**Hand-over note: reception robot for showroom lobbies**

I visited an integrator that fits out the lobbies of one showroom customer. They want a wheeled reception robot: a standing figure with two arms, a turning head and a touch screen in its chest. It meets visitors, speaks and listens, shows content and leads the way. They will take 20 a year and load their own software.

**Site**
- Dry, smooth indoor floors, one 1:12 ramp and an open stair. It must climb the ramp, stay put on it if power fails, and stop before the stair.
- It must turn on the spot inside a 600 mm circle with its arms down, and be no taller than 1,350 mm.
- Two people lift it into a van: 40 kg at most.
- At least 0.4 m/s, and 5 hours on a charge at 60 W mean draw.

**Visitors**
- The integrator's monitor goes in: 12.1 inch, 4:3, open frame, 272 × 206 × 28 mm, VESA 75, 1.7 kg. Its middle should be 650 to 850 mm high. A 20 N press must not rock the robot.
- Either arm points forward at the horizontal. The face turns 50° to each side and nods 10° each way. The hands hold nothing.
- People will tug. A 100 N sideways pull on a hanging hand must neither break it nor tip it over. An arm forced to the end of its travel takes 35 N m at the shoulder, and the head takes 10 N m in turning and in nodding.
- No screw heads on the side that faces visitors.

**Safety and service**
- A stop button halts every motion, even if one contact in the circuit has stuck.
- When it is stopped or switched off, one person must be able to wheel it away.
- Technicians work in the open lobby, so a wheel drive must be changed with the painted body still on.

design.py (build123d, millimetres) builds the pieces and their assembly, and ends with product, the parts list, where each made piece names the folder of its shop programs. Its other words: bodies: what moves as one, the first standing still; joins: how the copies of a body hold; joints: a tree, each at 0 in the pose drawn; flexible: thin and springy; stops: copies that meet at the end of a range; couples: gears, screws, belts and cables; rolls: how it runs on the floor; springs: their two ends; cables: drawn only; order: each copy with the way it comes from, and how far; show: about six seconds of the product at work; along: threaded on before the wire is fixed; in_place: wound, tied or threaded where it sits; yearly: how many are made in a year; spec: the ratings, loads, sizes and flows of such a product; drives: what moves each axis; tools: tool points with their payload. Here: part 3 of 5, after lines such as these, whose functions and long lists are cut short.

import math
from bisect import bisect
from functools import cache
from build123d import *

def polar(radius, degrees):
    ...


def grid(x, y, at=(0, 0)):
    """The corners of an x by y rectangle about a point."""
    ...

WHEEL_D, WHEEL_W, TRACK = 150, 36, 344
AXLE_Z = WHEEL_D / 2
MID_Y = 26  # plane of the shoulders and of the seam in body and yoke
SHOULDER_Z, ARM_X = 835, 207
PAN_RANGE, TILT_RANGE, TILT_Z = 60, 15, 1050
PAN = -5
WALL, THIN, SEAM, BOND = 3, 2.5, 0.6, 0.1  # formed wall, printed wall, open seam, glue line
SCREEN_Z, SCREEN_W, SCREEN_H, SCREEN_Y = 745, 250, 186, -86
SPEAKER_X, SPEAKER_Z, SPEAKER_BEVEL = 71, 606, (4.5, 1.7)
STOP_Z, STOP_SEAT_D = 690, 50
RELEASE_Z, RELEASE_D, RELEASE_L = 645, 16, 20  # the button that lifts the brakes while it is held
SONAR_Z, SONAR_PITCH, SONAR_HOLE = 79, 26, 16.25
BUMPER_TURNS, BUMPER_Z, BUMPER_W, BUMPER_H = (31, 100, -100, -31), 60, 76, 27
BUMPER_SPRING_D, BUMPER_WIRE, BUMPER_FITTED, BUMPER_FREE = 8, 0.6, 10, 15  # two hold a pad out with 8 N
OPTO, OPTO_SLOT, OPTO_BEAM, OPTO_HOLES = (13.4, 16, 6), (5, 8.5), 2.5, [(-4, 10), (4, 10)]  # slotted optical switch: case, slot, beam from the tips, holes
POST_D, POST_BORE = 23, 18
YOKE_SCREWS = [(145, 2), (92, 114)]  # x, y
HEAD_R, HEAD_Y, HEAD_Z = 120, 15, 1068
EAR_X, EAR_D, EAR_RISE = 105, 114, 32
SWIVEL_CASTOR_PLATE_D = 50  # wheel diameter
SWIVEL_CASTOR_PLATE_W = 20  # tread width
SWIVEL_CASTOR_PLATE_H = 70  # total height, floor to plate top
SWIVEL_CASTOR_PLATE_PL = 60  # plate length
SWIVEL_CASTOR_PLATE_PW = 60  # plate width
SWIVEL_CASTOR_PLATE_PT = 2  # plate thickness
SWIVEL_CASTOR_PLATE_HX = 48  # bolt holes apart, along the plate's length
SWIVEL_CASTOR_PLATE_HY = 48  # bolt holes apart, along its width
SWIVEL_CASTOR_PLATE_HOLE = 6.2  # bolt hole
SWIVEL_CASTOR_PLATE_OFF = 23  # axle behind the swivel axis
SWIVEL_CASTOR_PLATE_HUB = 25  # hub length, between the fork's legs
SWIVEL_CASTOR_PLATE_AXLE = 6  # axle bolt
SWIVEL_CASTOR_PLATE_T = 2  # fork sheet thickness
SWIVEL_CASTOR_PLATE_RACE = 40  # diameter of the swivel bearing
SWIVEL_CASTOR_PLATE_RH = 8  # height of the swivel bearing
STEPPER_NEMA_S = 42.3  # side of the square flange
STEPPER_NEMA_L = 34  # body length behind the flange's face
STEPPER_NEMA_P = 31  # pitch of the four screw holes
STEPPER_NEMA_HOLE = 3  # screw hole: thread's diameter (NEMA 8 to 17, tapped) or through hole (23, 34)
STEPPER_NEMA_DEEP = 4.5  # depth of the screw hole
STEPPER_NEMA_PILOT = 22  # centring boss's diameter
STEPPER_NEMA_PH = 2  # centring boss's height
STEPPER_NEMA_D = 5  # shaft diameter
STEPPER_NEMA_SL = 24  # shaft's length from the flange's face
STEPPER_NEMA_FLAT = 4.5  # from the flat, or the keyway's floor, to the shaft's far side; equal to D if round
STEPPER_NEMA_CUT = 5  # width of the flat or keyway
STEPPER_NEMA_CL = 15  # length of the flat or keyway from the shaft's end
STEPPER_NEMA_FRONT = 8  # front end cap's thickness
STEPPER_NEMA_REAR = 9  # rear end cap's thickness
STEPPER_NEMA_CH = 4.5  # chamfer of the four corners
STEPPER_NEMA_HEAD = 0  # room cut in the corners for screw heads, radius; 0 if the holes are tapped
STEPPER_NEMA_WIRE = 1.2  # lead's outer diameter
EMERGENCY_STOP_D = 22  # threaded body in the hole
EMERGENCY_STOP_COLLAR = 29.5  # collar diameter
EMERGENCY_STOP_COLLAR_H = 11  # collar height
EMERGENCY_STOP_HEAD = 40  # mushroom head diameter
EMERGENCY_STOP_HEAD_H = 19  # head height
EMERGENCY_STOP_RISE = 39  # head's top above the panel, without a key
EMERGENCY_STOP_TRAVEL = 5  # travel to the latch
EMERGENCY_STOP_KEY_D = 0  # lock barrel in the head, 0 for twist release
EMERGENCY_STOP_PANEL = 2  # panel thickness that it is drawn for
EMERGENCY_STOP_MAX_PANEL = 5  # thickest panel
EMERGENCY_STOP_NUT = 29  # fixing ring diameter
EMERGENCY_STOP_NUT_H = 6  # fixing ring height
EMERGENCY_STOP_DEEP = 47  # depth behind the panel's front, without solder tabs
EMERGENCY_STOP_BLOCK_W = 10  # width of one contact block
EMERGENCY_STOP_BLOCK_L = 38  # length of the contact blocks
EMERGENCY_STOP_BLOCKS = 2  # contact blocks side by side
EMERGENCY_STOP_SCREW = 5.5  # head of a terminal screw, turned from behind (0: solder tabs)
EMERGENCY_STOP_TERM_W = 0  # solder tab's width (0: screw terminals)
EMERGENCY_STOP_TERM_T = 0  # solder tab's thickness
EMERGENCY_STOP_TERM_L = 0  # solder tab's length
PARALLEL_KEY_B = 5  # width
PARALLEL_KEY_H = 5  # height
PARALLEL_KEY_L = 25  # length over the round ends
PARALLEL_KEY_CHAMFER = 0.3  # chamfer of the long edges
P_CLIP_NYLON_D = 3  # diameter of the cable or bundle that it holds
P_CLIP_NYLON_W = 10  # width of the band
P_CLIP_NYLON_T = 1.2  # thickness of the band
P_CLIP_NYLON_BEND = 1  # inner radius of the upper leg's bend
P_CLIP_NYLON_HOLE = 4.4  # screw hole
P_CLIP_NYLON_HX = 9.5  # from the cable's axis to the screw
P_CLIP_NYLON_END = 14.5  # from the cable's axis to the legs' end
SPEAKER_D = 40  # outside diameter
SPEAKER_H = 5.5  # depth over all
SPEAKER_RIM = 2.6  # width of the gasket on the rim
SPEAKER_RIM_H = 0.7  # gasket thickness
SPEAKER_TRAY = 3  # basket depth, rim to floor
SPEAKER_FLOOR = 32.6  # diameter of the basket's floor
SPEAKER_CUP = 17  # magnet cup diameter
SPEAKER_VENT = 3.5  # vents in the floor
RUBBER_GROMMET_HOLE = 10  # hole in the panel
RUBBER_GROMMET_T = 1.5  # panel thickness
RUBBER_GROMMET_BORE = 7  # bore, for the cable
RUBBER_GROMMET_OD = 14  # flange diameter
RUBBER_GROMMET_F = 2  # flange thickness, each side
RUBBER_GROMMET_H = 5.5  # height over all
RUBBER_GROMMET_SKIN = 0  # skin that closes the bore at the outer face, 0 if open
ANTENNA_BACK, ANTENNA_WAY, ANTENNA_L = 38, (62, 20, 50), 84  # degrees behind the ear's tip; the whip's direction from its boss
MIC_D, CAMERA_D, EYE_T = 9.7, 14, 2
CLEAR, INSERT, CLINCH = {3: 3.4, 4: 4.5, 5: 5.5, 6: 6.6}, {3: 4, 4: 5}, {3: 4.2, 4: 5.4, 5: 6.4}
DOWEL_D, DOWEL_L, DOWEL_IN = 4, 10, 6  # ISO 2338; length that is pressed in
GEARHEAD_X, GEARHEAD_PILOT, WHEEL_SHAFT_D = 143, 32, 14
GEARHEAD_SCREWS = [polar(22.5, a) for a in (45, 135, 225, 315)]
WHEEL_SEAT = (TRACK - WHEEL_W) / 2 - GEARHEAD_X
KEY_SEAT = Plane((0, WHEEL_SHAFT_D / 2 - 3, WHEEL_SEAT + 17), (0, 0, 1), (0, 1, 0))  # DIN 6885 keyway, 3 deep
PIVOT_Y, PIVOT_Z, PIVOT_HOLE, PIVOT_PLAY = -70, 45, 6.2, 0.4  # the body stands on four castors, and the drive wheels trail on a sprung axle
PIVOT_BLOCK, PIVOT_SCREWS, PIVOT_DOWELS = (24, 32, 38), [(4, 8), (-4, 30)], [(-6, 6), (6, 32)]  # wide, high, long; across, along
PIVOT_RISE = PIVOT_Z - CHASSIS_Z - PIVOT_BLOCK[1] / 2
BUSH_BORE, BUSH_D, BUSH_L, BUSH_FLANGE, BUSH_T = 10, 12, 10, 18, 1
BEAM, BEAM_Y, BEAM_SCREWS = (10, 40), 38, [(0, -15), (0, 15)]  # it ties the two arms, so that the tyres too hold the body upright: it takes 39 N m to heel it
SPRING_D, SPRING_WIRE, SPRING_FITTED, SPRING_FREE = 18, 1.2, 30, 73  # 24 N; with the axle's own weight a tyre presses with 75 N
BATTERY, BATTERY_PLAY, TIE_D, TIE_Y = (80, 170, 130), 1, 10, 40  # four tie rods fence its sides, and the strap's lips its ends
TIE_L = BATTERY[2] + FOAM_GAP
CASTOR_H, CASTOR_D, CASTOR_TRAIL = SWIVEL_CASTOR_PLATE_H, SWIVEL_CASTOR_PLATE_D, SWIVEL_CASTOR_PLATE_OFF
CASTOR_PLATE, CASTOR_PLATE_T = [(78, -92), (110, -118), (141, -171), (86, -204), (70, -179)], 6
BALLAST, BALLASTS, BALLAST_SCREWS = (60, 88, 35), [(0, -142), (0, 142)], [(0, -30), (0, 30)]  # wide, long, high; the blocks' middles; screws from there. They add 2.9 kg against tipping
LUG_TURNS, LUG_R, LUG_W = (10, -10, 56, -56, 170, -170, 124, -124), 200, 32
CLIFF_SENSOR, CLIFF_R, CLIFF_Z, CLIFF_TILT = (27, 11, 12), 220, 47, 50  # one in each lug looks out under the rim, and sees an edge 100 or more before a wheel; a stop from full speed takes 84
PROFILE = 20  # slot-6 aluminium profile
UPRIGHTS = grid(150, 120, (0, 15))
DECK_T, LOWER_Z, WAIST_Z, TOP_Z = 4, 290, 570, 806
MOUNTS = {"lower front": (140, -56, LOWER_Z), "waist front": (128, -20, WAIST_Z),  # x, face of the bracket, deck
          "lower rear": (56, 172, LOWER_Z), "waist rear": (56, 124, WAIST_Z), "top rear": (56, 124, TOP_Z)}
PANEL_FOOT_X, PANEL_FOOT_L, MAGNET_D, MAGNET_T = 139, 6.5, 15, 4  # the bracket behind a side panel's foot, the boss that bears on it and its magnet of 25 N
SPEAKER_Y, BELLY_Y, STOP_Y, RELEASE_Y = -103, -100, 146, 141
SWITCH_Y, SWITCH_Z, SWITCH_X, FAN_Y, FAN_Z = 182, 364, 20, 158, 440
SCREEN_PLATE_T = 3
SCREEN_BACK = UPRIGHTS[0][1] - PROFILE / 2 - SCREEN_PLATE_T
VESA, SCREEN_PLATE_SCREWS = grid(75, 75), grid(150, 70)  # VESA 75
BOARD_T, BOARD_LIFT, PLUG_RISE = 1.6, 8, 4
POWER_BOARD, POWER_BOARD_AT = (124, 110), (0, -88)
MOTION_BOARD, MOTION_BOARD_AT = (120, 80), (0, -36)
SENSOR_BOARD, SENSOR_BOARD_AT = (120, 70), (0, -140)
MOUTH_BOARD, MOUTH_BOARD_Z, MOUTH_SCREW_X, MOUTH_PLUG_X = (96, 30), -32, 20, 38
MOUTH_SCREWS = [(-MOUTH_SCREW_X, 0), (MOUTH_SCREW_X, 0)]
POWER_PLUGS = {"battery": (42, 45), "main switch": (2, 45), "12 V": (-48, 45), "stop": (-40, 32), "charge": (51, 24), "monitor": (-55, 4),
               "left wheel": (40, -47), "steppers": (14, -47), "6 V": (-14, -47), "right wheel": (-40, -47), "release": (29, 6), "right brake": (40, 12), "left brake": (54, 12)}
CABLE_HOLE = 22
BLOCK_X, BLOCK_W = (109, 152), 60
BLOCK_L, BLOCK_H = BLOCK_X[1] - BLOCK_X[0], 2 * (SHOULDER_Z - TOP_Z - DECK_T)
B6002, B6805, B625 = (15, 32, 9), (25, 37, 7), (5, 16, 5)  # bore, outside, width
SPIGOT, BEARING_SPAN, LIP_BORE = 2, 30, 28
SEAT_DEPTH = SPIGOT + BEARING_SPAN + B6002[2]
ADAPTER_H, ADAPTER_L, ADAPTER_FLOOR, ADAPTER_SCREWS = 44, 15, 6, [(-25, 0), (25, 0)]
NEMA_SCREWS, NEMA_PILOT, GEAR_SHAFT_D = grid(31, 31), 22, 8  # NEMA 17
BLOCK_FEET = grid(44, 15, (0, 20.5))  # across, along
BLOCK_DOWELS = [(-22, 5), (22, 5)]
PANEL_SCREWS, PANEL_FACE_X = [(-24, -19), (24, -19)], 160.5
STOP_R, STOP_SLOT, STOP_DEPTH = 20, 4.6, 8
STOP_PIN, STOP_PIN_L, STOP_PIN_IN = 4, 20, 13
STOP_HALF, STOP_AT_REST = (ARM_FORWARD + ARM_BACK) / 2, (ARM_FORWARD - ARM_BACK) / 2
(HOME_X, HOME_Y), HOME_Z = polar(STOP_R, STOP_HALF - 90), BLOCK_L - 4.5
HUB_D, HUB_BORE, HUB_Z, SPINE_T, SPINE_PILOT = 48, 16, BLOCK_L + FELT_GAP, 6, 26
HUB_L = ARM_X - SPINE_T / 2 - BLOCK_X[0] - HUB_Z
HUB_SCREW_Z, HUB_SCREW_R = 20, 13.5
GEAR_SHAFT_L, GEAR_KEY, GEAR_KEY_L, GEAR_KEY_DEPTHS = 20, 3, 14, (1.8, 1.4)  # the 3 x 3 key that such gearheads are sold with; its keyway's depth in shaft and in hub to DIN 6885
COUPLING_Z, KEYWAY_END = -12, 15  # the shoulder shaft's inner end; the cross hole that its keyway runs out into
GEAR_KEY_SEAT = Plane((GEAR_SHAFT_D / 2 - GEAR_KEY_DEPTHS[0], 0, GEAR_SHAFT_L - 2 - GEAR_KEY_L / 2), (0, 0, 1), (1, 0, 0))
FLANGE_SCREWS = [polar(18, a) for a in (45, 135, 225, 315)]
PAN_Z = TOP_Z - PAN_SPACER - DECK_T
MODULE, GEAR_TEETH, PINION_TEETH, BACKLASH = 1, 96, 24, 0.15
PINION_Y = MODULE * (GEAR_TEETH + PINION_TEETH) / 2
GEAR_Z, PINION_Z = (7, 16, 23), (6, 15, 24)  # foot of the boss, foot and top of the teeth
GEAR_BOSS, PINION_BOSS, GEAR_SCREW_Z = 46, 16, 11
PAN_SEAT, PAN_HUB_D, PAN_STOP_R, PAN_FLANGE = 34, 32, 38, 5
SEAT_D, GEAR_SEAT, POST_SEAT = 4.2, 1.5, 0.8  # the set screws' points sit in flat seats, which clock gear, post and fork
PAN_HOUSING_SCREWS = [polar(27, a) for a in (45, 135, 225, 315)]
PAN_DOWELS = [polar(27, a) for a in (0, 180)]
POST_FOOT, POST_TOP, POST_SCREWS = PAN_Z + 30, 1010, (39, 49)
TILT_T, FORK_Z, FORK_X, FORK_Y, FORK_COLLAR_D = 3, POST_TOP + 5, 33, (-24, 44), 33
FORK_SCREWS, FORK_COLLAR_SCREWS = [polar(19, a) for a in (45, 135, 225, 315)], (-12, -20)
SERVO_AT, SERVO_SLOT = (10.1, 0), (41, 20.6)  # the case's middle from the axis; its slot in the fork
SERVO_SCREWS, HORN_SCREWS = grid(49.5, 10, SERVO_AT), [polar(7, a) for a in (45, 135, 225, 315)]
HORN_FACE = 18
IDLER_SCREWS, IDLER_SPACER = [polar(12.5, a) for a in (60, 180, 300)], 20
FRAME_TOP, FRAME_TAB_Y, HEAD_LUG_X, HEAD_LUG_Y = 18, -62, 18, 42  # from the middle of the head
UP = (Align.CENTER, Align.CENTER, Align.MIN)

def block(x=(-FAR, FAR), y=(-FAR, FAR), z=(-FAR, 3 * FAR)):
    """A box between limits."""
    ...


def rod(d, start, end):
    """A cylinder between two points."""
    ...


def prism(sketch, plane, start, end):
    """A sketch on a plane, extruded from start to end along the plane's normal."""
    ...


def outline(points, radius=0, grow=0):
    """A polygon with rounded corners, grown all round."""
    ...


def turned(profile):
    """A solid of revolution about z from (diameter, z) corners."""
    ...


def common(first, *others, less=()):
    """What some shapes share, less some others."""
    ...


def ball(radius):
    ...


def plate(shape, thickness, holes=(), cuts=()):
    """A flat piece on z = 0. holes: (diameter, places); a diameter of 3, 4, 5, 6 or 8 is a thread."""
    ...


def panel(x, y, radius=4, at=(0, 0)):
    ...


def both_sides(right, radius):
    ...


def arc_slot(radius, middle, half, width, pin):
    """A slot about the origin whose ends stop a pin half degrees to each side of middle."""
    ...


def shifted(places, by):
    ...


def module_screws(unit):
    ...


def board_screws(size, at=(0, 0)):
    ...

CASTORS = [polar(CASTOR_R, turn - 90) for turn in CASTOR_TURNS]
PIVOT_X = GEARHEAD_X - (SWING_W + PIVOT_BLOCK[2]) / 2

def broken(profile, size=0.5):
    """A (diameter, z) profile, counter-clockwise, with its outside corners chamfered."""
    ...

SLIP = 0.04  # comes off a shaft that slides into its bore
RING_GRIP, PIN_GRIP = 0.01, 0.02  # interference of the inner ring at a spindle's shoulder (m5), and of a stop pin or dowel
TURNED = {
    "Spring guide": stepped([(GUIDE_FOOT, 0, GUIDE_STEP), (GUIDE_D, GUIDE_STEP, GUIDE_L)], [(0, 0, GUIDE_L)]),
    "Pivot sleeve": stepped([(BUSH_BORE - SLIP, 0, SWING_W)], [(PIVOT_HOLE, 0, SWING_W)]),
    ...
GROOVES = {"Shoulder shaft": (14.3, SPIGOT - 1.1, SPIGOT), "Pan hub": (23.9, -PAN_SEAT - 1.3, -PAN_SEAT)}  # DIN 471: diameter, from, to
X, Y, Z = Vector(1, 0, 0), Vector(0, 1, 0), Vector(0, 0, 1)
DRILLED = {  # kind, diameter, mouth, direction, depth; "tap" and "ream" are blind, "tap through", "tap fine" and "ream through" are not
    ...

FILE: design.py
    "Pivot block": [*[("tap", 5, (x, -PIVOT_BLOCK[1] / 2, z), Y, 9) for x, z in PIVOT_SCREWS], *[("ream", DOWEL_D - PIN_GRIP, (x, -PIVOT_BLOCK[1] / 2, z), Y, DOWEL_IN) for x, z in PIVOT_DOWELS]],
    "Shoulder shaft": [("drill", 4.2, (B6002[0] / 2, 0, KEYWAY_END), -X, 4.5), *[("tap through", 4, (0, s * HUB_BORE / 2, HUB_Z + HUB_SCREW_Z), Y * -s, 5) for s in (1, -1)]],
    "Arm hub": [*[("tap", 4, (x, y, HUB_L), -Z, 9) for x, y in FLANGE_SCREWS],
                *[("ream", STOP_PIN - PIN_GRIP, (*polar(STOP_R, s * STOP_AT_REST - 90), 0), Z, STOP_PIN_IN) for s in (1, -1)],
                *[("flat", 8, (0, s * HUB_D / 2, HUB_SCREW_Z), Y * -s, HUB_D / 2 - HUB_SCREW_R) for s in (1, -1)],
                *[("drill", 4.1, (0, s * HUB_SCREW_R, HUB_SCREW_Z), Y * -s, 8) for s in (1, -1)]],
    "Pan housing": [("drill", CLEAR[4], (x, y, 0), -Z, PAN_FLANGE) for x, y in PAN_HOUSING_SCREWS] + [("ream through", DOWEL_D - PIN_GRIP, (x, y, 0), -Z, PAN_FLANGE) for x, y in PAN_DOWELS],
    "Pan hub": [("tap through", 4, (0, PAN_HUB_D / 2, z), -Y, 5.5) for z in POST_SCREWS] + [("flat", SEAT_D, (0, -PAN_HUB_D / 2, GEAR_SCREW_Z), Y, GEAR_SEAT)],
    "Neck post": [("flat", SEAT_D, (0, POST_D / 2, base + z - POST_FOOT), -Y, POST_SEAT) for base, heights in ((PAN_Z, POST_SCREWS), (FORK_Z, FORK_COLLAR_SCREWS)) for z in heights],
    "Pan gear": [("tap through", 4, (0, -GEAR_BOSS / 2, GEAR_SCREW_Z), Y, 9), ("ream through", STOP_PIN - PIN_GRIP, (0, -PAN_STOP_R, GEAR_Z[2]), -Z, GEAR_Z[2] - GEAR_Z[1])],
    "Pan pinion": [("tap through", 3, (0, PINION_BOSS / 2, GEAR_SCREW_Z), -Y, 6.2)],
    "Fork collar": [*[("tap through", 3, (x, y, 0), -Z, 6) for x, y in FORK_SCREWS], *[("tap through", 4, (0, FORK_COLLAR_D / 2, z), -Y, 6) for z in FORK_COLLAR_SCREWS]],
    "Idler housing": [("drill", CLEAR[3], (x, y, 0), Z, B625[2] + 2) for x, y in IDLER_SCREWS],
    "Shoulder block": [*[("tap", 4, (x, y, 0), Z, 12) for x, y in ADAPTER_SCREWS], *[("tap", 4, (x, -BLOCK_H / 2, z), Y, 10) for x, z in BLOCK_FEET],
                       *[("tap", 3, (x, y, BLOCK_L), -Z, 9) for x, y in PANEL_SCREWS], *[("tap fine", 5, (s * BLOCK_W / 2, HOME_Y, HOME_Z), X * -s, 5.7) for s in (1, -1)],
                       *[("ream", DOWEL_D - PIN_GRIP, (x, -BLOCK_H / 2, z), Y, DOWEL_IN) for x, z in BLOCK_DOWELS],
                       *[("tap", 3, (s * (MID_Y - YOKE_SCREWS[0][1]), BLOCK_H / 2, YOKE_SCREWS[0][0] - BLOCK_X[0]), -Y, 8) for s in (1, -1)]],
}


def bores(holes):
    """A blind reamed hole ends in its pilot drill's point."""
    pilot = lambda d: turned([(0, 0), (d, 0), (d, 0.6), (0, 0.6 + 0.3 * d)])
    return ([rod(d, mouth, Vector(mouth) + way * depth) for _, d, mouth, way, depth in holes]
            + [Plane(Vector(mouth) + way * depth, z_dir=way) * pilot(round(d - 0.2, 1)) for kind, d, mouth, way, depth in holes if kind == "ream"])


def turned_piece(name):
    with BuildPart() as part:
        add(turned(TURNED[name]))
        if name in GROOVES:
            d, low, high = GROOVES[name]
            add(sleeve(d + 6, d, low, high), mode=Mode.SUBTRACT)
        if name in DRILLED:
            add(bores(DRILLED[name]), mode=Mode.SUBTRACT)
    return part.part


def sleeve(outside, bore, low, high):
    return turned([(bore, low), (outside, low), (outside, high), (bore, high)])


def geared(name, teeth, heights):
    """A turned blank with involute gaps of 20 degrees; a tooth stands on +x."""
    pitch = MODULE * teeth / 2
    base, root, tip = pitch * math.cos(math.radians(20)), pitch - 1.25 * MODULE, pitch + 1.1 * MODULE
    involute = lambda r: math.tan(math.acos(min(base / r, 1))) - math.acos(min(base / r, 1))
    flank = lambda r, side: polar(r, side * math.degrees((math.pi * MODULE / 2 + BACKLASH) / (2 * pitch) + involute(r) - involute(pitch)))
    with BuildSketch() as gap:
        with BuildLine():
            for side in (-1, 1):
                ThreePointArc(flank(root, side), flank(pitch, side), flank(tip, side))
            for r in (root, tip):
                Line(flank(r, -1), flank(r, 1))
        make_face()
    with BuildPart() as gear:
        add(turned_piece(name))
        with BuildSketch(Plane.XY.offset(heights[1])):
            with PolarLocations(0, teeth, 180 / teeth):
                add(gap.sketch)
        extrude(amount=heights[2] - heights[1], mode=Mode.SUBTRACT)
    return gear.part


def make_spring_guide():
    return turned_piece("Spring guide")


def make_pivot_sleeve():
    return turned_piece("Pivot sleeve")


def make_spring_cap():
    return turned_piece("Spring cap")


def make_shoulder_shaft():
    """The gearmotor's keyed shaft plugs into its bore."""
    keyway = block((0, GEAR_SHAFT_D / 2 + GEAR_KEY_DEPTHS[1]), (-GEAR_KEY / 2, GEAR_KEY / 2), (COUPLING_Z, KEYWAY_END))
    return common(turned_piece("Shoulder shaft"), less=[keyway])


def make_shoulder_spacer():
    return turned_piece("Shoulder spacer")


def make_arm_hub():
    return turned_piece("Arm hub")


def make_pan_housing():
    return turned_piece("Pan housing")


def make_pan_spacer():
    return turned_piece("Pan spacer")


def make_pan_hub():
    return turned_piece("Pan hub")


def make_fork_collar():
    return turned_piece("Fork collar")


def make_idler_housing():
    return turned_piece("Idler housing")


def make_pan_gear():
    return geared("Pan gear", GEAR_TEETH, GEAR_Z)


def make_pan_pinion():
    return geared("Pan pinion", PINION_TEETH, PINION_Z)


def make_neck_post():
    with BuildPart() as post:
        add(sleeve(POST_D, POST_BORE, 0, POST_TOP - POST_FOOT))
        add(bores(DRILLED["Neck post"]), mode=Mode.SUBTRACT)
    return post.part


def make_tie_rod():
    with BuildPart() as tie:
        Cylinder(TIE_D / 2, TIE_L, align=UP)
        add(bores(DRILLED["Tie rod"]), mode=Mode.SUBTRACT)
    return tie.part


def make_cross_beam():
    with BuildPart() as beam:
        Box(*BEAM, 2 * GEARHEAD_X)
        add(bores(DRILLED["Cross beam"]), mode=Mode.SUBTRACT)
    return beam.part


def make_ballast_block():
    with BuildPart() as ballast:
        Box(*BALLAST, align=UP)
        add(bores(DRILLED["Ballast block"]), mode=Mode.SUBTRACT)
    return ballast.part


def make_wheel_spring():  # the room that its coils take
    return sleeve(SPRING_D, SPRING_D - 2 * SPRING_WIRE, 0, SPRING_FITTED)


def make_bumper_spring():  # the room that its coils take
    return sleeve(BUMPER_SPRING_D, BUMPER_SPRING_D - 2 * BUMPER_WIRE, 0, BUMPER_FITTED)


def make_pivot_block():
    with BuildPart() as pivot:
        Box(*PIVOT_BLOCK, align=UP)
        with Locations((0, PIVOT_RISE)):
            Hole(BUSH_D / 2)
        chamfer(pivot.edges().filter_by(GeomType.CIRCLE), 0.5)
        add(bores(DRILLED["Pivot block"]), mode=Mode.SUBTRACT)
    return pivot.part


def stop_slot():
    return arc_slot(STOP_R, -90, STOP_HALF, STOP_SLOT, STOP_PIN)


def home_pocket(side):
    """Where the home switch looks at the stop pin. The slot has one at each end, and either arm uses the rear one."""
    with BuildSketch() as pocket:
        with Locations((side * (STOP_R + 2), HOME_Y)):
            SlotOverall(10, STOP_SLOT, rotation=90)
    return pocket.sketch

def make_shoulder_block():
    """Both 6002 bearings lie in one bore against a lip; the arc slot is the arm's hard stop."""
    with BuildPart() as housing:
        Box(BLOCK_W, BLOCK_H, BLOCK_L, align=UP)
        Cylinder(B6002[1] / 2, SEAT_DEPTH, align=UP, mode=Mode.SUBTRACT)
        chamfer(housing.edges().filter_by(GeomType.CIRCLE).sort_by(Axis.Z)[0], 0.5)
        Hole(LIP_BORE / 2)
        add([prism(shape, Plane.XY, BLOCK_L - STOP_DEPTH, BLOCK_L) for shape in (stop_slot(), home_pocket(1), home_pocket(-1))], mode=Mode.SUBTRACT)
        add(bores(DRILLED["Shoulder block"]), mode=Mode.SUBTRACT)
    return housing.part


def make_motor_adapter():
    """Centres the NEMA 17 gearhead in the block's bore; its spigot closes the bearing stack."""
    with BuildPart() as adapter:
        Box(BLOCK_W, ADAPTER_H, ADAPTER_L, align=(Align.CENTER, Align.CENTER, Align.MAX))
        Cylinder((B6002[1] - SLIP) / 2, SPIGOT, align=UP)
        chamfer(adapter.edges().sort_by(Axis.Z)[-1], 0.4)
        Hole(NEMA_PILOT / 2)
        add(rod(LIP_BORE, (0, 0, 3 - ADAPTER_L), (0, 0, SPIGOT)), mode=Mode.SUBTRACT)
        with Locations(*NEMA_SCREWS):
            CounterBoreHole(CLEAR[3] / 2, 3.25, ADAPTER_L - ADAPTER_FLOOR)
        with Locations(*ADAPTER_SCREWS):
            Hole(CLEAR[4] / 2)
    return adapter.part


# ======== Bare circuit boards
def make_power_board():
    pegs = shifted([(-3, -6.2), (-3, 6.2)], [POWER_PLUGS["main switch"]])  # Mega-Fit socket
    return plate(panel(*POWER_BOARD, 0), BOARD_T, [(3.2, board_screws(POWER_BOARD)), (3.05, pegs)])


def make_motion_board():
    return plate(panel(*MOTION_BOARD, 0), BOARD_T, [(3.2, board_screws(MOTION_BOARD))])


def make_sensor_board():
    return plate(panel(*SENSOR_BOARD, 0), BOARD_T, [(3.2, board_screws(SENSOR_BOARD))])


def make_mouth_board():
    return plate(panel(*MOUTH_BOARD, 0), BOARD_T, [(3.2, MOUTH_SCREWS)])


# ======== Bought parts
def hexagon(flats, low, high):
    with BuildPart() as part:
        with BuildSketch(Plane.XY.offset(low)):
            RegularPolygon(flats / 2, 6, major_radius=False)
        extrude(amount=high - low)
    return part.part


def fused(*shapes, less=()):
    with BuildPart() as part:
        add(list(shapes))
        if less:
            add(list(less), mode=Mode.SUBTRACT)
    return part.part


def pins(d, places, low, high):
    return [rod(d, (x, y, low), (x, y, high)) for x, y in places]


def drum(d, low, high):
    return rod(d, (0, 0, low), (0, 0, high))


def slab(x, y, low, high, radius=0, at=(0, 0)):
    return prism(panel(x, y, radius, at), Plane.XY, low, high)


@cache
def cap_screw(d, length):
    head, key = {3: (5.5, 2.5), 4: (7, 3), 5: (8.5, 4), 6: (10, 5)}[d]
    return fused(drum(d, -length, 0), drum(head, 0, d), less=[hexagon(key, 0.45 * d, d)])


def set_screw(d, length):
    return fused(drum(d, -length, 0), less=[hexagon(d / 2, -d / 2, 0)])


def nut(d, flats, height):
    return fused(hexagon(flats, 0, height), less=[drum(d, 0, height)])


def clinch_nut(d):
    across, height = {3: (6.3, 1.5), 4: (7.9, 2), 5: (8.7, 2)}[d]
    return fused(drum(CLINCH[d], -0.9, 0), drum(across, 0, height), less=[drum(d, -1, height)])


def standoff(length, flats=5.5, stud=6):
    with BuildPart() as post:
        Cylinder(0.59 * flats, length, align=UP)
        chamfer(post.edges().filter_by(GeomType.CIRCLE), 0.08 * flats)
        with BuildSketch():
            RegularPolygon(flats / 2, 6, major_radius=False, rotation=30)
        extrude(amount=length, mode=Mode.INTERSECT)
        add(drum(3, length - stud, length), mode=Mode.SUBTRACT)
        add([drum(2.35, -0.75, 0), drum(3, -stud, -0.75)])
        chamfer(post.edges().group_by(Axis.Z)[0], 0.3)
    return post.part


def lock_nut(d, flats, height, over_all):
    return fused(nut(d, flats, height), turned([(d, height), (0.94 * flats, height), (0.8 * flats, over_all), (d, over_all)]))


def dowel():
    return turned(broken([(0, 0), (DOWEL_D, 0), (DOWEL_D, DOWEL_L), (0, DOWEL_L)], 0.4))


def flanged_bush():
    """z = 0 is the flange's underside."""
    end = BUSH_T - BUSH_L
    return turned([(BUSH_BORE, end), (BUSH_D - 0.9, end), (BUSH_D, end + 0.8), (BUSH_D, 0), (BUSH_FLANGE, 0), (BUSH_FLANGE, BUSH_T), (BUSH_BORE, BUSH_T)])


def optical_switch():
    """It lies on z = 0, with its slot toward -y and its beam across the origin."""
    (wide, high, thick), (gap, deep) = OPTO, OPTO_SLOT
    return fused(slab(wide, high, 0, thick, 0.4, (0, high / 2 - OPTO_BEAM)), less=[slab(gap, deep, 0, thick, 0, (0, deep / 2 - OPTO_BEAM)), *pins(2.1, OPTO_HOLES, 0, thick)])


def push_button():
    """z = 0 is the underside of its flange."""
    return turned([(0, -RELEASE_L), (13, -RELEASE_L), (13, -12), (RELEASE_D, -12), (RELEASE_D, 0), (19, 0), (19, 0.8), (16, 2), (12.4, 2), (12.4, 0.5), (12, 0.5), (12, 1.6), (0, 1.6)])


def bearing_ring(size, outer):  # balls and shields are drawn as part of the outer ring
    bore, outside, width = size
    split = bore + 0.32 * (outside - bore)
    return sleeve(outside, split + 0.1, 0, width) if outer else sleeve(split, bore, 0, width)


def circlip(groove, outside, thickness):
    return fused(sleeve(outside, groove, -thickness, 0), less=[block((0, 30), (-1.5, 1.5))])


def grommet():
    return fused(drum(CABLE_HOLE, 0, DECK_T), drum(CABLE_HOLE + 4, -1.5, 0), drum(CABLE_HOLE + 4, DECK_T, DECK_T + 1.5), less=[drum(CABLE_HOLE - 3, -2, DECK_T + 2)])


def cable_tie(bundle):
    return fused(drum(bundle + 2.4, -1.8, 1.8), slab(6.4, 4.6, -3.1, 3.1, 1, (0, -bundle / 2 - 2.5)), less=[drum(bundle, -2, 2)])


def module(unit):
    """A cased electronic unit on a flanged foot, with cooling fins and a latched plug in each socket."""
    _, (x, y, high), sockets = unit
    grooves = [block((u - 1, u + 1), z=(high - 3, high)) for u in range(6 - x // 2, x // 2 - 4, 6)]
    case = fused(slab(x, y, 0, 2, 2), slab(x, y - 18, 0, high, 2), less=pins(CLEAR[3], module_screws(([(0, 0)], *unit[1:])), 0, 2) + grooves)
    keyed = fused(slab(8.5, 7, high - 3, high + PLUG_RISE), slab(3, 3, high - 3, high + PLUG_RISE - 1, 0, (0, 3.5)))
    return fused(case, *[Pos(at) * keyed for at in sockets.values()])


def wheel_motor():
    return fused(drum(56, -58, 0), drum(GEARHEAD_PILOT, 0, 3), slab(57, 57, -113, -58, 9), drum(44, -139, -113), less=[drum(17.1, -20, 3), *pins(5, GEARHEAD_SCREWS, -10, 0)])


def wheel_shaft():
    end = WHEEL_SEAT + WHEEL_W - 1
    with BuildPart() as shaft:
        add(fused(drum(17, -20, WHEEL_SEAT), drum(WHEEL_SHAFT_D, 0, end), less=[drum(5, end - 13, end)]))
        with BuildSketch(KEY_SEAT):
            SlotOverall(PARALLEL_KEY_L, PARALLEL_KEY_B)
        extrude(amount=PARALLEL_KEY_H, mode=Mode.SUBTRACT)
    return shaft.part


def wheel_centre():
    rim, w = WHEEL_D - 26, WHEEL_W
    dished = turned([(WHEEL_SHAFT_D, 0), (32, 0), (36, 15), (rim - 10, 15), (rim - 8, 0), (rim, 0), (rim, w), (rim - 8, w), (rim - 10, w - 15), (36, w - 15), (32, w), (WHEEL_SHAFT_D, w)])
    return fused(dished, less=[block((-2.5, 2.5), (0, WHEEL_SHAFT_D / 2 + 2.3)), *pins(22, [polar(38, 60 * k) for k in range(6)], 0, w)])


def wheel_tyre():
    with BuildPart() as tyre:
        Cylinder(WHEEL_D / 2, WHEEL_W, align=UP)
        fillet(tyre.edges().filter_by(GeomType.CIRCLE), 8)
        Hole(WHEEL_D / 2 - 13)
    return tyre.part


def shoulder_motor():
    return fused(slab(42, 42, -8, 0, 4), drum(40, -36, -8), slab(42, 42, -69, -36, 5), drum(34, -78, -69), drum(NEMA_PILOT - SLIP, 0, 2),
                 less=[drum(GEAR_SHAFT_D + 0.1, -12, 2), drum(14.1, -15.05, -11.95), *pins(3, NEMA_SCREWS, -6, 0)])


def gear_key():
    with BuildPart() as key:
        with BuildSketch(GEAR_KEY_SEAT):
            SlotOverall(GEAR_KEY_L, GEAR_KEY)
        extrude(amount=GEAR_KEY)
    return key.part


def gear_shaft():
    """Its carrier is shut in behind the gearhead's bearings."""
    return fused(drum(GEAR_SHAFT_D - 0.01, -12, GEAR_SHAFT_L), drum(14, -15, -12), less=[gear_key()])


def servo_case():
    return fused(slab(40.4, 20, -26.7, 10, 1, SERVO_AT), slab(54.5, 20, 0, 2.5, 1.6, SERVO_AT), drum(13, 10, 11.6), less=[drum(6, 4, 12), *pins(3.4, SERVO_SCREWS, 0, 3)])


def servo_horn():
    return fused(drum(5.9, 4, 13), drum(9, 12, 14), drum(20, 14, HORN_FACE), less=pins(3, HORN_SCREWS, 14, HORN_FACE))


def screen():
    """z = 0 is the glass, which faces +z."""
    deep = SCREEN_BACK - SCREEN_Y
    return fused(slab(SCREEN_W + 22, SCREEN_H + 20, -13, 0, 3), slab(120, 120, -deep, -13, 5), less=pins(4, VESA, -deep, 8 - deep))


def sonar():
    eyes = [(-SONAR_PITCH / 2, 0), (SONAR_PITCH / 2, 0)]
    return fused(slab(45, 20, -1.6, 0), *pins(16, eyes, 0, 12), less=[Pos(x, y) * sleeve(12.5, 6, 9, 12) for x, y in eyes])


def ranger():
    return fused(slab(28, 22, -10, 0, 2), drum(12, 0, 2))


def cliff_sensor():
    """Its two lenses are on z = 0."""
    wide, high, deep = CLIFF_SENSOR
    return fused(slab(wide, high, -deep, 0), less=pins(7, [(-7, 0), (7, 0)], -1, 0))


def barrel_sensor(d, length):
    """Its face is on z = 0."""
    return fused(drum(d, -length, 0), hexagon(d + 2, -length - 4, -length))


def camera():
    return fused(drum(CAMERA_D, -12, 0), slab(20, 15, -16, -12), less=[drum(8, -1, 0)])


def antenna():
    """A whip on a knuckle and a threaded bulkhead stud."""
    whip = Solid.make_cone(5, 1.4, ANTENNA_L, Plane((0, 0, 5.6), z_dir=ANTENNA_WAY))
    return fused(drum(6, -11, 0), drum(10, 0, 3), Pos(0, 0, 5.6) * ball(5.5), whip)


def rocker_switch():
    barbs = prism(both_sides([(13.5, -8), (14.9, -2.1), (13.5, -2.1)], 0), Plane.YZ, -5, 5)
    return fused(slab(25, 31, 0, 2, 1), slab(22, 28, -20, 0), barbs, prism(outline([(-11, 2), (11, 2), (11, 7), (-11, 3)]), Plane.YZ, -9, 9))


def fan():
    blades = [Rot(0, 0, 360 * k / 7) * Pos(20, 0, 9) * Rot(35, 0, 0) * block((-9, 7.5), (-6, 6), (-0.5, 0.5)) for k in range(7)]
    frame = fused(slab(60, 60, 0, 15, 4), less=[drum(57, 0, 15), *pins(CLEAR[3], grid(50, 50), 0, 15)])
    return fused(frame, drum(26, 0, 14), slab(58, 3, 0, 2), slab(3, 58, 0, 2), *blades)


# ======== Catalogue units
def make_swivel_castor_plate_plate():
    with BuildPart() as plate:
        with Locations((0, 0, -SWIVEL_CASTOR_PLATE_PT / 2)):
            Box(SWIVEL_CASTOR_PLATE_PL, SWIVEL_CASTOR_PLATE_PW, SWIVEL_CASTOR_PLATE_PT)
        fillet(plate.edges().filter_by(Axis.Z), 2.5 * SWIVEL_CASTOR_PLATE_PT)
        with GridLocations(SWIVEL_CASTOR_PLATE_HX, SWIVEL_CASTOR_PLATE_HY, 2, 2):
            Hole(SWIVEL_CASTOR_PLATE_HOLE / 2)
        with Locations((0, 0, -SWIVEL_CASTOR_PLATE_PT)):  # upper ball race
            Cone(0.36 * SWIVEL_CASTOR_PLATE_RACE, 0.46 * SWIVEL_CASTOR_PLATE_RACE, 0.45 * SWIVEL_CASTOR_PLATE_RH, rotation=(180, 0, 0), align=(Align.CENTER, Align.CENTER, Align.MIN))
        floor = SWIVEL_CASTOR_PLATE_PT + SWIVEL_CASTOR_PLATE_RH + SWIVEL_CASTOR_PLATE_T
        with Locations((0, 0, -floor / 2 - 0.2)):  # king pin, riveted under the fork
            Cylinder(SWIVEL_CASTOR_PLATE_AXLE / 2 + 1, floor + 0.4 - SWIVEL_CASTOR_PLATE_PT)
        with Locations((0, 0, -floor - 0.2)):
            Cone(0.8 * SWIVEL_CASTOR_PLATE_AXLE + 1, 0.6 * SWIVEL_CASTOR_PLATE_AXLE, 0.3 * SWIVEL_CASTOR_PLATE_AXLE, rotation=(180, 0, 0), align=(Align.CENTER, Align.CENTER, Align.MIN))
        Cylinder(0.8 * SWIVEL_CASTOR_PLATE_AXLE, SWIVEL_CASTOR_PLATE_PT, mode=Mode.SUBTRACT)  # the pin's head lies sunk in the plate
    return plate.part


def make_swivel_castor_plate_fork():
    top, axle = -SWIVEL_CASTOR_PLATE_PT - SWIVEL_CASTOR_PLATE_RH, SWIVEL_CASTOR_PLATE_D / 2 - SWIVEL_CASTOR_PLATE_H
    with BuildPart() as fork:
        with BuildSketch(Plane.YZ):  # bent sheet: a crown and two legs
            with Locations((0, top - SWIVEL_CASTOR_PLATE_H)):
                RectangleRounded(SWIVEL_CASTOR_PLATE_HUB + 2 * SWIVEL_CASTOR_PLATE_T, 2 * SWIVEL_CASTOR_PLATE_H, 2.5 * SWIVEL_CASTOR_PLATE_T)
                RectangleRounded(SWIVEL_CASTOR_PLATE_HUB, 2 * SWIVEL_CASTOR_PLATE_H - 2 * SWIVEL_CASTOR_PLATE_T, 1.5 * SWIVEL_CASTOR_PLATE_T, mode=Mode.SUBTRACT)
        extrude(amount=2 * SWIVEL_CASTOR_PLATE_D, both=True)
        with BuildSketch(Plane.XZ):  # outline from the side
            with Locations((-SWIVEL_CASTOR_PLATE_OFF, axle)):
                Circle(1.3 * SWIVEL_CASTOR_PLATE_AXLE)
            with Locations((0, top - SWIVEL_CASTOR_PLATE_RH / 2)):
                Rectangle(SWIVEL_CASTOR_PLATE_RACE, SWIVEL_CASTOR_PLATE_RH)
            make_hull()
        extrude(amount=SWIVEL_CASTOR_PLATE_D, both=True, mode=Mode.INTERSECT)
        with Locations((0, 0, top)):  # lower ball race
            Cone(SWIVEL_CASTOR_PLATE_RACE / 2, 0.46 * SWIVEL_CASTOR_PLATE_RACE, 0.5 * SWIVEL_CASTOR_PLATE_RH, align=(Align.CENTER, Align.CENTER, Align.MIN))
        with Locations((0, 0, top)):
            Cylinder(SWIVEL_CASTOR_PLATE_AXLE / 2 + 1.1, 3 * SWIVEL_CASTOR_PLATE_RH, mode=Mode.SUBTRACT)
        with Locations(Location((-SWIVEL_CASTOR_PLATE_OFF, 0, axle), (90, 0, 0))):
            Cylinder(SWIVEL_CASTOR_PLATE_AXLE / 2, SWIVEL_CASTOR_PLATE_HUB + 2 * SWIVEL_CASTOR_PLATE_T + 1.6 * SWIVEL_CASTOR_PLATE_AXLE)
        for side in (-1, 1):  # bolt head and nut
            with BuildSketch(Plane((-SWIVEL_CASTOR_PLATE_OFF, side * (SWIVEL_CASTOR_PLATE_HUB / 2 + SWIVEL_CASTOR_PLATE_T), axle), (1, 0, 0), (0, side, 0))):
                RegularPolygon(0.8 * SWIVEL_CASTOR_PLATE_AXLE, 6, major_radius=False)
            extrude(amount=0.65 * SWIVEL_CASTOR_PLATE_AXLE)
    return fork.part


def make_swivel_castor_plate_wheel():
    with BuildPart() as wheel:
        with Locations(Location((-SWIVEL_CASTOR_PLATE_OFF, 0, SWIVEL_CASTOR_PLATE_D / 2 - SWIVEL_CASTOR_PLATE_H), (90, 0, 0))):
            Cylinder(SWIVEL_CASTOR_PLATE_D / 2, SWIVEL_CASTOR_PLATE_W)
        fillet(wheel.edges().filter_by(GeomType.CIRCLE), 0.16 * SWIVEL_CASTOR_PLATE_W)
        for side in (-1, 1):
            with Locations(Location((-SWIVEL_CASTOR_PLATE_OFF, side * SWIVEL_CASTOR_PLATE_W / 2, SWIVEL_CASTOR_PLATE_D / 2 - SWIVEL_CASTOR_PLATE_H), (90, 0, 0))):
                Cylinder(0.38 * SWIVEL_CASTOR_PLATE_D, 0.06 * SWIVEL_CASTOR_PLATE_W, mode=Mode.SUBTRACT)  # the rim lies in from the tread
                Cylinder(0.33 * SWIVEL_CASTOR_PLATE_D, 0.6 * SWIVEL_CASTOR_PLATE_W, mode=Mode.SUBTRACT)
        with Locations(Location((-SWIVEL_CASTOR_PLATE_OFF, 0, SWIVEL_CASTOR_PLATE_D / 2 - SWIVEL_CASTOR_PLATE_H), (90, 0, 0))):
            Cylinder(0.9 * SWIVEL_CASTOR_PLATE_AXLE + 2, SWIVEL_CASTOR_PLATE_HUB - 0.4)
            Cylinder(SWIVEL_CASTOR_PLATE_AXLE / 2 + 0.1, 2 * SWIVEL_CASTOR_PLATE_HUB, mode=Mode.SUBTRACT)
    return wheel.part


def stepper_nema_helper(top, tall):
    """A length of the body behind the flange, with room for the screw heads."""
    with BuildPart() as block:
        with Locations((0, 0, top - tall / 2)):
            Box(STEPPER_NEMA_S, STEPPER_NEMA_S, tall)
        chamfer(block.edges().filter_by(Axis.Z), STEPPER_NEMA_CH)
        if STEPPER_NEMA_HEAD:
            for a in (45, 135, 225, 315):
                with Locations(Location((0, 0, 0), (0, 0, a)) * Location((STEPPER_NEMA_P * 0.7071, 0, top - tall / 2))):
                    Cylinder(STEPPER_NEMA_HEAD, tall, mode=Mode.SUBTRACT)
                    Box(STEPPER_NEMA_S, 2 * STEPPER_NEMA_HEAD, tall, align=(Align.MIN, Align.CENTER, Align.CENTER), mode=Mode.SUBTRACT)
    return block.part


def make_stepper_nema_caps():
    with BuildPart() as caps:
        with Locations((0, 0, -STEPPER_NEMA_FRONT / 2)):
            Box(STEPPER_NEMA_S, STEPPER_NEMA_S, STEPPER_NEMA_FRONT)
        chamfer(caps.edges().filter_by(Axis.Z), STEPPER_NEMA_CH)
        with Locations((0, 0, STEPPER_NEMA_PH / 2)):
            Cylinder(STEPPER_NEMA_PILOT / 2, STEPPER_NEMA_PH)
        with Locations((0, 0, STEPPER_NEMA_PH)):
            Hole(STEPPER_NEMA_D / 2 + 0.1, STEPPER_NEMA_PH + STEPPER_NEMA_FRONT - 1)
            CounterBoreHole(STEPPER_NEMA_D / 2 + 0.1, STEPPER_NEMA_D * 0.9, 0.6, STEPPER_NEMA_PH + 1)  # shallow recess in front of the bearing
        with Locations(*[(x, y, 0) for x in (-STEPPER_NEMA_P / 2, STEPPER_NEMA_P / 2) for y in (-STEPPER_NEMA_P / 2, STEPPER_NEMA_P / 2)]):
            Hole(STEPPER_NEMA_HOLE / 2, STEPPER_NEMA_DEEP)
        add(stepper_nema_helper(STEPPER_NEMA_REAR - STEPPER_NEMA_L, STEPPER_NEMA_REAR))
        with Locations((0, -STEPPER_NEMA_S / 2, STEPPER_NEMA_REAR * 0.6 - STEPPER_NEMA_L)):
            Box(4 * STEPPER_NEMA_WIRE + 1.5, 4, STEPPER_NEMA_WIRE + 1.5, mode=Mode.SUBTRACT)  # where the leads come out
        if not STEPPER_NEMA_HEAD:
            with Locations(*[(x, y, -STEPPER_NEMA_L + 0.6) for x in (-STEPPER_NEMA_P / 2, STEPPER_NEMA_P / 2) for y in (-STEPPER_NEMA_P / 2, STEPPER_NEMA_P / 2)]):
                Cylinder((STEPPER_NEMA_S - STEPPER_NEMA_P) / 4, 1.2, mode=Mode.SUBTRACT)  # the case screws' heads lie in these
    return caps.part


def make_stepper_nema_stator():
    return stepper_nema_helper(-STEPPER_NEMA_FRONT, STEPPER_NEMA_L - STEPPER_NEMA_FRONT - STEPPER_NEMA_REAR)


def make_stepper_nema_shaft():
    low = 1.2 - STEPPER_NEMA_FRONT
    with BuildPart() as shaft:
        with Locations((0, 0, (STEPPER_NEMA_SL + low) / 2)):
            Cylinder(STEPPER_NEMA_D / 2, STEPPER_NEMA_SL - low)
        chamfer(shaft.edges().group_by(Axis.Z)[-1], 0.06 * STEPPER_NEMA_D)
        if STEPPER_NEMA_FLAT < STEPPER_NEMA_D:
            with Locations((0, STEPPER_NEMA_FLAT - STEPPER_NEMA_D / 2, STEPPER_NEMA_SL - STEPPER_NEMA_CL / 2)):
                Box(STEPPER_NEMA_CUT, STEPPER_NEMA_D, STEPPER_NEMA_CL, align=(Align.CENTER, Align.MIN, Align.CENTER), mode=Mode.SUBTRACT)
    return shaft.part


def make_stepper_nema_leads():
    with BuildPart() as leads:  # the first 12 mm of about 300
        with Locations(*[Location((k * STEPPER_NEMA_WIRE * 1.05, -STEPPER_NEMA_S / 2 - 5, STEPPER_NEMA_REAR * 0.6 - STEPPER_NEMA_L), (90, 0, 0)) for k in (-1.5, -0.5, 0.5, 1.5)]):
            Cylinder(STEPPER_NEMA_WIRE / 2, 14)
    return leads.part


def make_emergency_stop_body():
    with BuildPart() as body:
        Cylinder(EMERGENCY_STOP_COLLAR / 2, EMERGENCY_STOP_COLLAR_H, align=(Align.CENTER, Align.CENTER, Align.MIN))
        fillet(body.edges().group_by(Axis.Z)[-1], 1.2)
        Cylinder(EMERGENCY_STOP_D / 2, EMERGENCY_STOP_MAX_PANEL + EMERGENCY_STOP_NUT_H + 2, rotation=(180, 0, 0), align=(Align.CENTER, Align.CENTER, Align.MIN))
        with Locations((0, 0, EMERGENCY_STOP_COLLAR_H)):
            Cylinder(0.41 * EMERGENCY_STOP_D + 0.15, 2 * EMERGENCY_STOP_TRAVEL + 2, mode=Mode.SUBTRACT)  # the head's stem slides here
    return body.part


def make_emergency_stop_head():
    with BuildPart() as head:
        with Locations((0, 0, EMERGENCY_STOP_RISE - EMERGENCY_STOP_HEAD_H / 2)):
            Cylinder(EMERGENCY_STOP_HEAD / 2, EMERGENCY_STOP_HEAD_H)
        fillet(head.edges().group_by(Axis.Z)[-1], 0.5 * EMERGENCY_STOP_HEAD_H)
        fillet(head.edges().group_by(Axis.Z)[0], 1.5)
        with Locations((0, 0, EMERGENCY_STOP_COLLAR_H - 0.8)):
            Cylinder(0.41 * EMERGENCY_STOP_D, EMERGENCY_STOP_RISE - EMERGENCY_STOP_COLLAR_H - 2, align=(Align.CENTER, Align.CENTER, Align.MIN))
        if EMERGENCY_STOP_KEY_D:
            with Locations((0, 0, EMERGENCY_STOP_RISE - 1)):
                Cylinder(EMERGENCY_STOP_KEY_D / 2, 5, align=(Align.CENTER, Align.CENTER, Align.MIN))
            with Locations((0, 0, EMERGENCY_STOP_RISE + 4)):
                Box(2, 0.55 * EMERGENCY_STOP_KEY_D, 6, mode=Mode.SUBTRACT)  # keyway
        else:
            with BuildSketch(Plane.XY.offset(EMERGENCY_STOP_RISE)):  # arrows that show the way to turn
                for a in (0, 120, 240):
                    SlotArc(CenterArc((0, 0), 0.19 * EMERGENCY_STOP_HEAD, a, 60), 0.035 * EMERGENCY_STOP_HEAD)
                    with Locations(Location((0.19 * EMERGENCY_STOP_HEAD * math.cos(math.radians(a)), 0.19 * EMERGENCY_STOP_HEAD * math.sin(math.radians(a)), 0), (0, 0, a + 30))):
                        RegularPolygon(0.07 * EMERGENCY_STOP_HEAD, 3)
            extrude(amount=-0.7, mode=Mode.SUBTRACT)
    return head.part


def make_emergency_stop_nut():
    with BuildPart() as nut:
        with Locations((0, 0, -EMERGENCY_STOP_PANEL - EMERGENCY_STOP_NUT_H / 2)):
            Cylinder(EMERGENCY_STOP_NUT / 2, EMERGENCY_STOP_NUT_H)
            with PolarLocations(EMERGENCY_STOP_NUT / 2, 12):
                Cylinder(0.05 * EMERGENCY_STOP_NUT, EMERGENCY_STOP_NUT_H, mode=Mode.SUBTRACT)
            Cylinder(EMERGENCY_STOP_D / 2, EMERGENCY_STOP_NUT_H, mode=Mode.SUBTRACT)
    return nut.part


def make_emergency_stop_contacts():
    top = -EMERGENCY_STOP_MAX_PANEL - EMERGENCY_STOP_NUT_H - 2
    with BuildPart() as contacts:
        with Locations((0, 0, top - 3)):
            Box(EMERGENCY_STOP_COLLAR, EMERGENCY_STOP_COLLAR, 6)  # coupling on the body's end
        fillet(contacts.edges().filter_by(Axis.Z), 2)
        with Locations((0, 0, (top - 6 - EMERGENCY_STOP_DEEP) / 2)):
            with GridLocations(EMERGENCY_STOP_BLOCK_W, 0, EMERGENCY_STOP_BLOCKS, 1):
                Box(EMERGENCY_STOP_BLOCK_W - 0.3, EMERGENCY_STOP_BLOCK_L, EMERGENCY_STOP_DEEP + top - 6)
        if EMERGENCY_STOP_SCREW:
            with GridLocations(EMERGENCY_STOP_BLOCK_W, EMERGENCY_STOP_BLOCK_L, EMERGENCY_STOP_BLOCKS, 2):
                with Locations((0, 0, 8 - EMERGENCY_STOP_DEEP)):
                    Box(4.5, 12, 4.5, mode=Mode.SUBTRACT)  # the wire goes in at the block's end
            with GridLocations(EMERGENCY_STOP_BLOCK_W, EMERGENCY_STOP_BLOCK_L - 10, EMERGENCY_STOP_BLOCKS, 2):
                with Locations((0, 0, -EMERGENCY_STOP_DEEP)):
                    Cylinder(EMERGENCY_STOP_SCREW / 2 + 0.5, 6, mode=Mode.SUBTRACT)
                with Locations((0, 0, 2.2 - EMERGENCY_STOP_DEEP)):
                    Cylinder(EMERGENCY_STOP_SCREW / 2, 2.4)  # terminal screw, sunk
                with Locations((0, 0, 1 - EMERGENCY_STOP_DEEP)):
                    Box(EMERGENCY_STOP_SCREW, 1, 1.6, mode=Mode.SUBTRACT)
        else:
            with Locations((0, 0, -EMERGENCY_STOP_DEEP - EMERGENCY_STOP_TERM_L / 2)):
                with GridLocations(EMERGENCY_STOP_BLOCK_W, EMERGENCY_STOP_BLOCK_L - 1.6 * EMERGENCY_STOP_TERM_W, EMERGENCY_STOP_BLOCKS, 2):
                    Box(EMERGENCY_STOP_TERM_W, EMERGENCY_STOP_TERM_T, EMERGENCY_STOP_TERM_L)
    return contacts.part


def make_parallel_key_key():
    with BuildPart() as key:
        with BuildSketch():
            SlotOverall(PARALLEL_KEY_L, PARALLEL_KEY_B)
        extrude(amount=PARALLEL_KEY_H)
        chamfer(key.faces().sort_by(Axis.Z)[0].edges() + key.faces().sort_by(Axis.Z)[-1].edges(), PARALLEL_KEY_CHAMFER)
    return key.part


def make_p_clip_nylon_band():
    r, b = P_CLIP_NYLON_D / 2 + P_CLIP_NYLON_T / 2, P_CLIP_NYLON_BEND + P_CLIP_NYLON_T / 2  # to the middle of the band: the loop, the upper leg's bend
    zl, zu = r + P_CLIP_NYLON_T / 2, 1.5 * P_CLIP_NYLON_T + 0.2
    fall = math.asin((zl - zu - b) / (r + b))
    xb = (r + b) * math.cos(fall)
    deg = math.degrees(fall)
    with BuildPart() as band:
        with BuildLine(Plane.XZ) as path:
            Line((P_CLIP_NYLON_END, P_CLIP_NYLON_T / 2), (0, P_CLIP_NYLON_T / 2))
            CenterArc((0, zl), r, -90, -270 - deg)
            CenterArc((xb, zu + b), b, 180 - deg, 90 + deg)
            Line((xb, zu), (P_CLIP_NYLON_END, zu))
        with BuildSketch(Plane(origin=(P_CLIP_NYLON_END, 0, P_CLIP_NYLON_T / 2), x_dir=(0, 1, 0), z_dir=(-1, 0, 0))):
            Rectangle(P_CLIP_NYLON_W, P_CLIP_NYLON_T)
        sweep(path=path.line)
        with Locations((P_CLIP_NYLON_HX, 0)):
            Cylinder(P_CLIP_NYLON_HOLE / 2, 10, mode=Mode.SUBTRACT)
        fillet(band.edges().filter_by(Axis.Z).group_by(Axis.X)[-1], 0.4 * P_CLIP_NYLON_W)  # the legs' rounded ends
    return band.part


def make_speaker_basket():
    a, b, g = SPEAKER_D / 2 - SPEAKER_RIM - 0.8, SPEAKER_FLOOR / 2, -SPEAKER_RIM_H
    with BuildPart() as basket:
        with BuildSketch(Plane.XZ):  # 0.5 mm sheet, pressed to a tray with a flat rim
            with BuildLine():
                Polyline((0, -SPEAKER_TRAY), (b, -SPEAKER_TRAY), (a, g), (SPEAKER_D / 2, g), (SPEAKER_D / 2, g - 0.5), (a + 0.5, g - 0.5), (b + 0.4, -SPEAKER_TRAY - 0.5), (0, -SPEAKER_TRAY - 0.5), close=True)
            make_face()
        revolve(axis=Axis.Z)
        with PolarLocations((SPEAKER_CUP + SPEAKER_FLOOR) / 4, 6):
            Cylinder(SPEAKER_VENT / 2, 100, mode=Mode.SUBTRACT)
        with Locations((0, 0, -SPEAKER_H)):
            Cylinder(SPEAKER_CUP / 2, SPEAKER_H - SPEAKER_TRAY, align=(Align.CENTER, Align.CENTER, Align.MIN))  # the magnet in its cup
        fillet(basket.edges().group_by(Axis.Z)[0], 0.5)
    return basket.part


def make_speaker_cone():
    a, g, c = SPEAKER_D / 2 - SPEAKER_RIM, -SPEAKER_RIM_H, SPEAKER_CUP * 0.36
    roll, low = 0.07 * SPEAKER_D, -SPEAKER_TRAY + 0.6
    with BuildPart() as cone:
        with BuildSketch(Plane.XZ):  # rim, roll, cone and dome: one curve drawn twice, 0.25 mm apart
            with BuildLine():
                for up in (0, 0.25):
                    Line((a - 0.02, g + up), (a - 0.8, g + up))
                    ThreePointArc((a - 0.8, g + up), (a - 0.8 - roll / 2, g + up + 0.1 * roll), (a - 0.8 - roll, g + up))
                    Line((a - 0.8 - roll, g + up), (c, low + up))
                    ThreePointArc((c, low + up), (c / 2, low + up + 0.19 * c), (0, low + up + 0.25 * c))
                Line((a - 0.02, g), (a - 0.02, g + 0.25))
                Line((0, low + 0.25 * c), (0, low + 0.25 * c + 0.25))
            make_face()
        revolve(axis=Axis.Z)
    return cone.part


def make_speaker_gasket():
    with BuildPart() as gasket:
        Cylinder(SPEAKER_D / 2, SPEAKER_RIM_H, align=(Align.CENTER, Align.CENTER, Align.MAX))
        Cylinder(SPEAKER_D / 2 - SPEAKER_RIM, SPEAKER_RIM_H, align=(Align.CENTER, Align.CENTER, Align.MAX), mode=Mode.SUBTRACT)
    return gasket.part


def make_speaker_terminals():
    wide = (SPEAKER_FLOOR - SPEAKER_CUP) / 2 - 0.6
    with BuildPart() as terminals:
        with Locations((0, -(SPEAKER_FLOOR + SPEAKER_CUP) / 4, -SPEAKER_TRAY - 0.5)):
            Box(SPEAKER_CUP * 0.38, wide, 0.6, align=(Align.CENTER, Align.CENTER, Align.MAX))
        with Locations((-SPEAKER_CUP * 0.1, -(SPEAKER_FLOOR + SPEAKER_CUP) / 4, -SPEAKER_TRAY - 1.1), (SPEAKER_CUP * 0.1, -(SPEAKER_FLOOR + SPEAKER_CUP) / 4, -SPEAKER_TRAY - 1.1)):
            Cylinder(min(wide, SPEAKER_CUP * 0.2) * 0.4, 0.2, align=(Align.CENTER, Align.CENTER, Align.MAX))  # solder
    return terminals.part

def make_rubber_grommet_grommet():
    with BuildPart() as grommet:
        with Locations((0, 0, RUBBER_GROMMET_F / 2), (0, 0, -RUBBER_GROMMET_T - RUBBER_GROMMET_F / 2)):
            Cylinder(RUBBER_GROMMET_OD / 2, RUBBER_GROMMET_F)
        fillet(grommet.edges(), 0.4 * RUBBER_GROMMET_F)
        with Locations((0, 0, -RUBBER_GROMMET_T / 2)):
            Cylinder(RUBBER_GROMMET_HOLE / 2, RUBBER_GROMMET_T)  # the groove that the panel sits in
        with Locations((0, 0, RUBBER_GROMMET_F - RUBBER_GROMMET_SKIN)):
            Cylinder(RUBBER_GROMMET_BORE / 2, RUBBER_GROMMET_H - RUBBER_GROMMET_SKIN, align=(Align.CENTER, Align.CENTER, Align.MAX), mode=Mode.SUBTRACT)
        rims = grommet.edges().filter_by(GeomType.CIRCLE).filter_by(lambda e: abs(e.radius - RUBBER_GROMMET_BORE / 2) < 0.01).sort_by(Axis.Z)
        fillet(rims[:1] if RUBBER_GROMMET_SKIN else rims, 0.2 * RUBBER_GROMMET_F)
    return grommet.part


# ======== Where the copies stand
def toward(at, way):
    """A place whose z points along way."""
    return Plane(at, z_dir=way).location


def on(frames, places, z, flip=False):
    """Places at one height in each of some frames; flipped, their z points down."""
    return [frame * Pos(x, y, z) * Rot(180 * flip, 0, 0) for frame in frames for x, y in places]


def each(frames, *places):
    return [frame * place for frame in frames for place in places]


FLOOR, MIDDLE = [Pos()], [(0, 0)]
SIDES = [Pos(), Rot(0, 0, 180)]  # left, right
WHEELS = each(SIDES, Plane((GEARHEAD_X, 0, AXLE_Z), Y, X).location)
SWINGS, PIVOTS = ([Plane((s * x, PIVOT_Y, PIVOT_Z), Y * s, X * s).location for s in (1, -1)] for x in (GEARHEAD_X, PIVOT_X))
ENDS = [Pos(), Rot(0, 0, 180)]  # front, rear
BEAM_MIDDLE = [Plane((0, BEAM_Y, AXLE_Z), Y, X).location]
CASTOR_FORKS = each(on(FLOOR, CASTORS, CASTOR_H), Rot(0, 0, -90))
LUGS, BUMPERS = ([Rot(0, 0, turn) for turn in turns] for turns in (LUG_TURNS, BUMPER_TURNS))
SHOULDERS = [Plane((s * BLOCK_X[0], MID_Y, SHOULDER_Z), Y * s, X * s).location for s in (1, -1)]
ARMS = [Pos(s * ARM_X, MID_Y, SHOULDER_Z) for s in (1, -1)]
DECK_BRACKETS = [Plane((x + math.copysign(PROFILE / 2, x), y, z), X * x, -Z).location for z in (LOWER_Z, WAIST_Z) for x, y in UPRIGHTS]
FRONT_BRACKETS, REAR_BRACKETS = ([Plane((s * x, y, z), Y * -y, -Z).location for x, y, z in MOUNTS.values() if y * side > 0 for s in (1, -1)] for side in (-1, 1))
SCREEN_MOUNT = [Plane((0, SCREEN_BACK + SCREEN_PLATE_T, SCREEN_Z), X, -Y).location]
PAN_UNIT, NECK = [Pos(0, 0, PAN_Z)], [Rot(0, 0, PAN) * Pos(0, 0, PAN_Z)]
PAN_DRIVE = [Pos(0, PINION_Y, PAN_Z) * Rot(0, 0, 90)]
PINION = [Pos(0, PINION_Y, PAN_Z) * Rot(0, 0, (180 - PAN * GEAR_TEETH) / PINION_TEETH)]
FORK, HEAD = [Rot(0, 0, PAN) * Pos(0, 0, FORK_Z)], [Rot(0, 0, PAN) * Pos(0, HEAD_Y, HEAD_Z)]
TILT = [Rot(0, 0, PAN) * Plane((0, 0, TILT_Z), Y, X).location]
EARS = each(HEAD, *[Rot(0, s * 90, 0) * Pos(0, 0, EAR_X + BOND) for s in (1, -1)])
MOUTH_TAB = each(HEAD, Plane((0, FRAME_TAB_Y, MOUTH_BOARD_Z), X, -Y).location)
STOP, RELEASE, SOCKET = ([toward(at, Y)] for at in ((0, STOP_Y, STOP_Z), (0, RELEASE_Y, RELEASE_Z), (SWITCH_X, SWITCH_Y, SWITCH_Z)))
SPEAKERS = [Plane((s * SPEAKER_X, SPEAKER_Y, SPEAKER_Z), -X, -Y).location for s in (1, -1)]
FAN = [Plane((0, FAN_Y, FAN_Z), X, -Y).location]
LOWER_TOP, WAIST_TOP, DECK_TOP = LOWER_Z + DECK_T, WAIST_Z + DECK_T, TOP_Z + DECK_T
BOARD_FEET = on(FLOOR, board_screws(POWER_BOARD, POWER_BOARD_AT), LOWER_TOP) + on(FLOOR, board_screws(MOTION_BOARD, MOTION_BOARD_AT), WAIST_TOP) + on(MOUTH_TAB, MOUTH_SCREWS, 0)
BOARD_FEET += on(FLOOR, board_screws(SENSOR_BOARD, SENSOR_BOARD_AT), CASTOR_H + CASTOR_PLATE_T)
FOOT_BRACKETS = [Plane((s * PANEL_FOOT_X, MID_Y, WAIST_TOP), X * -s, Z).location for s in (1, -1)]
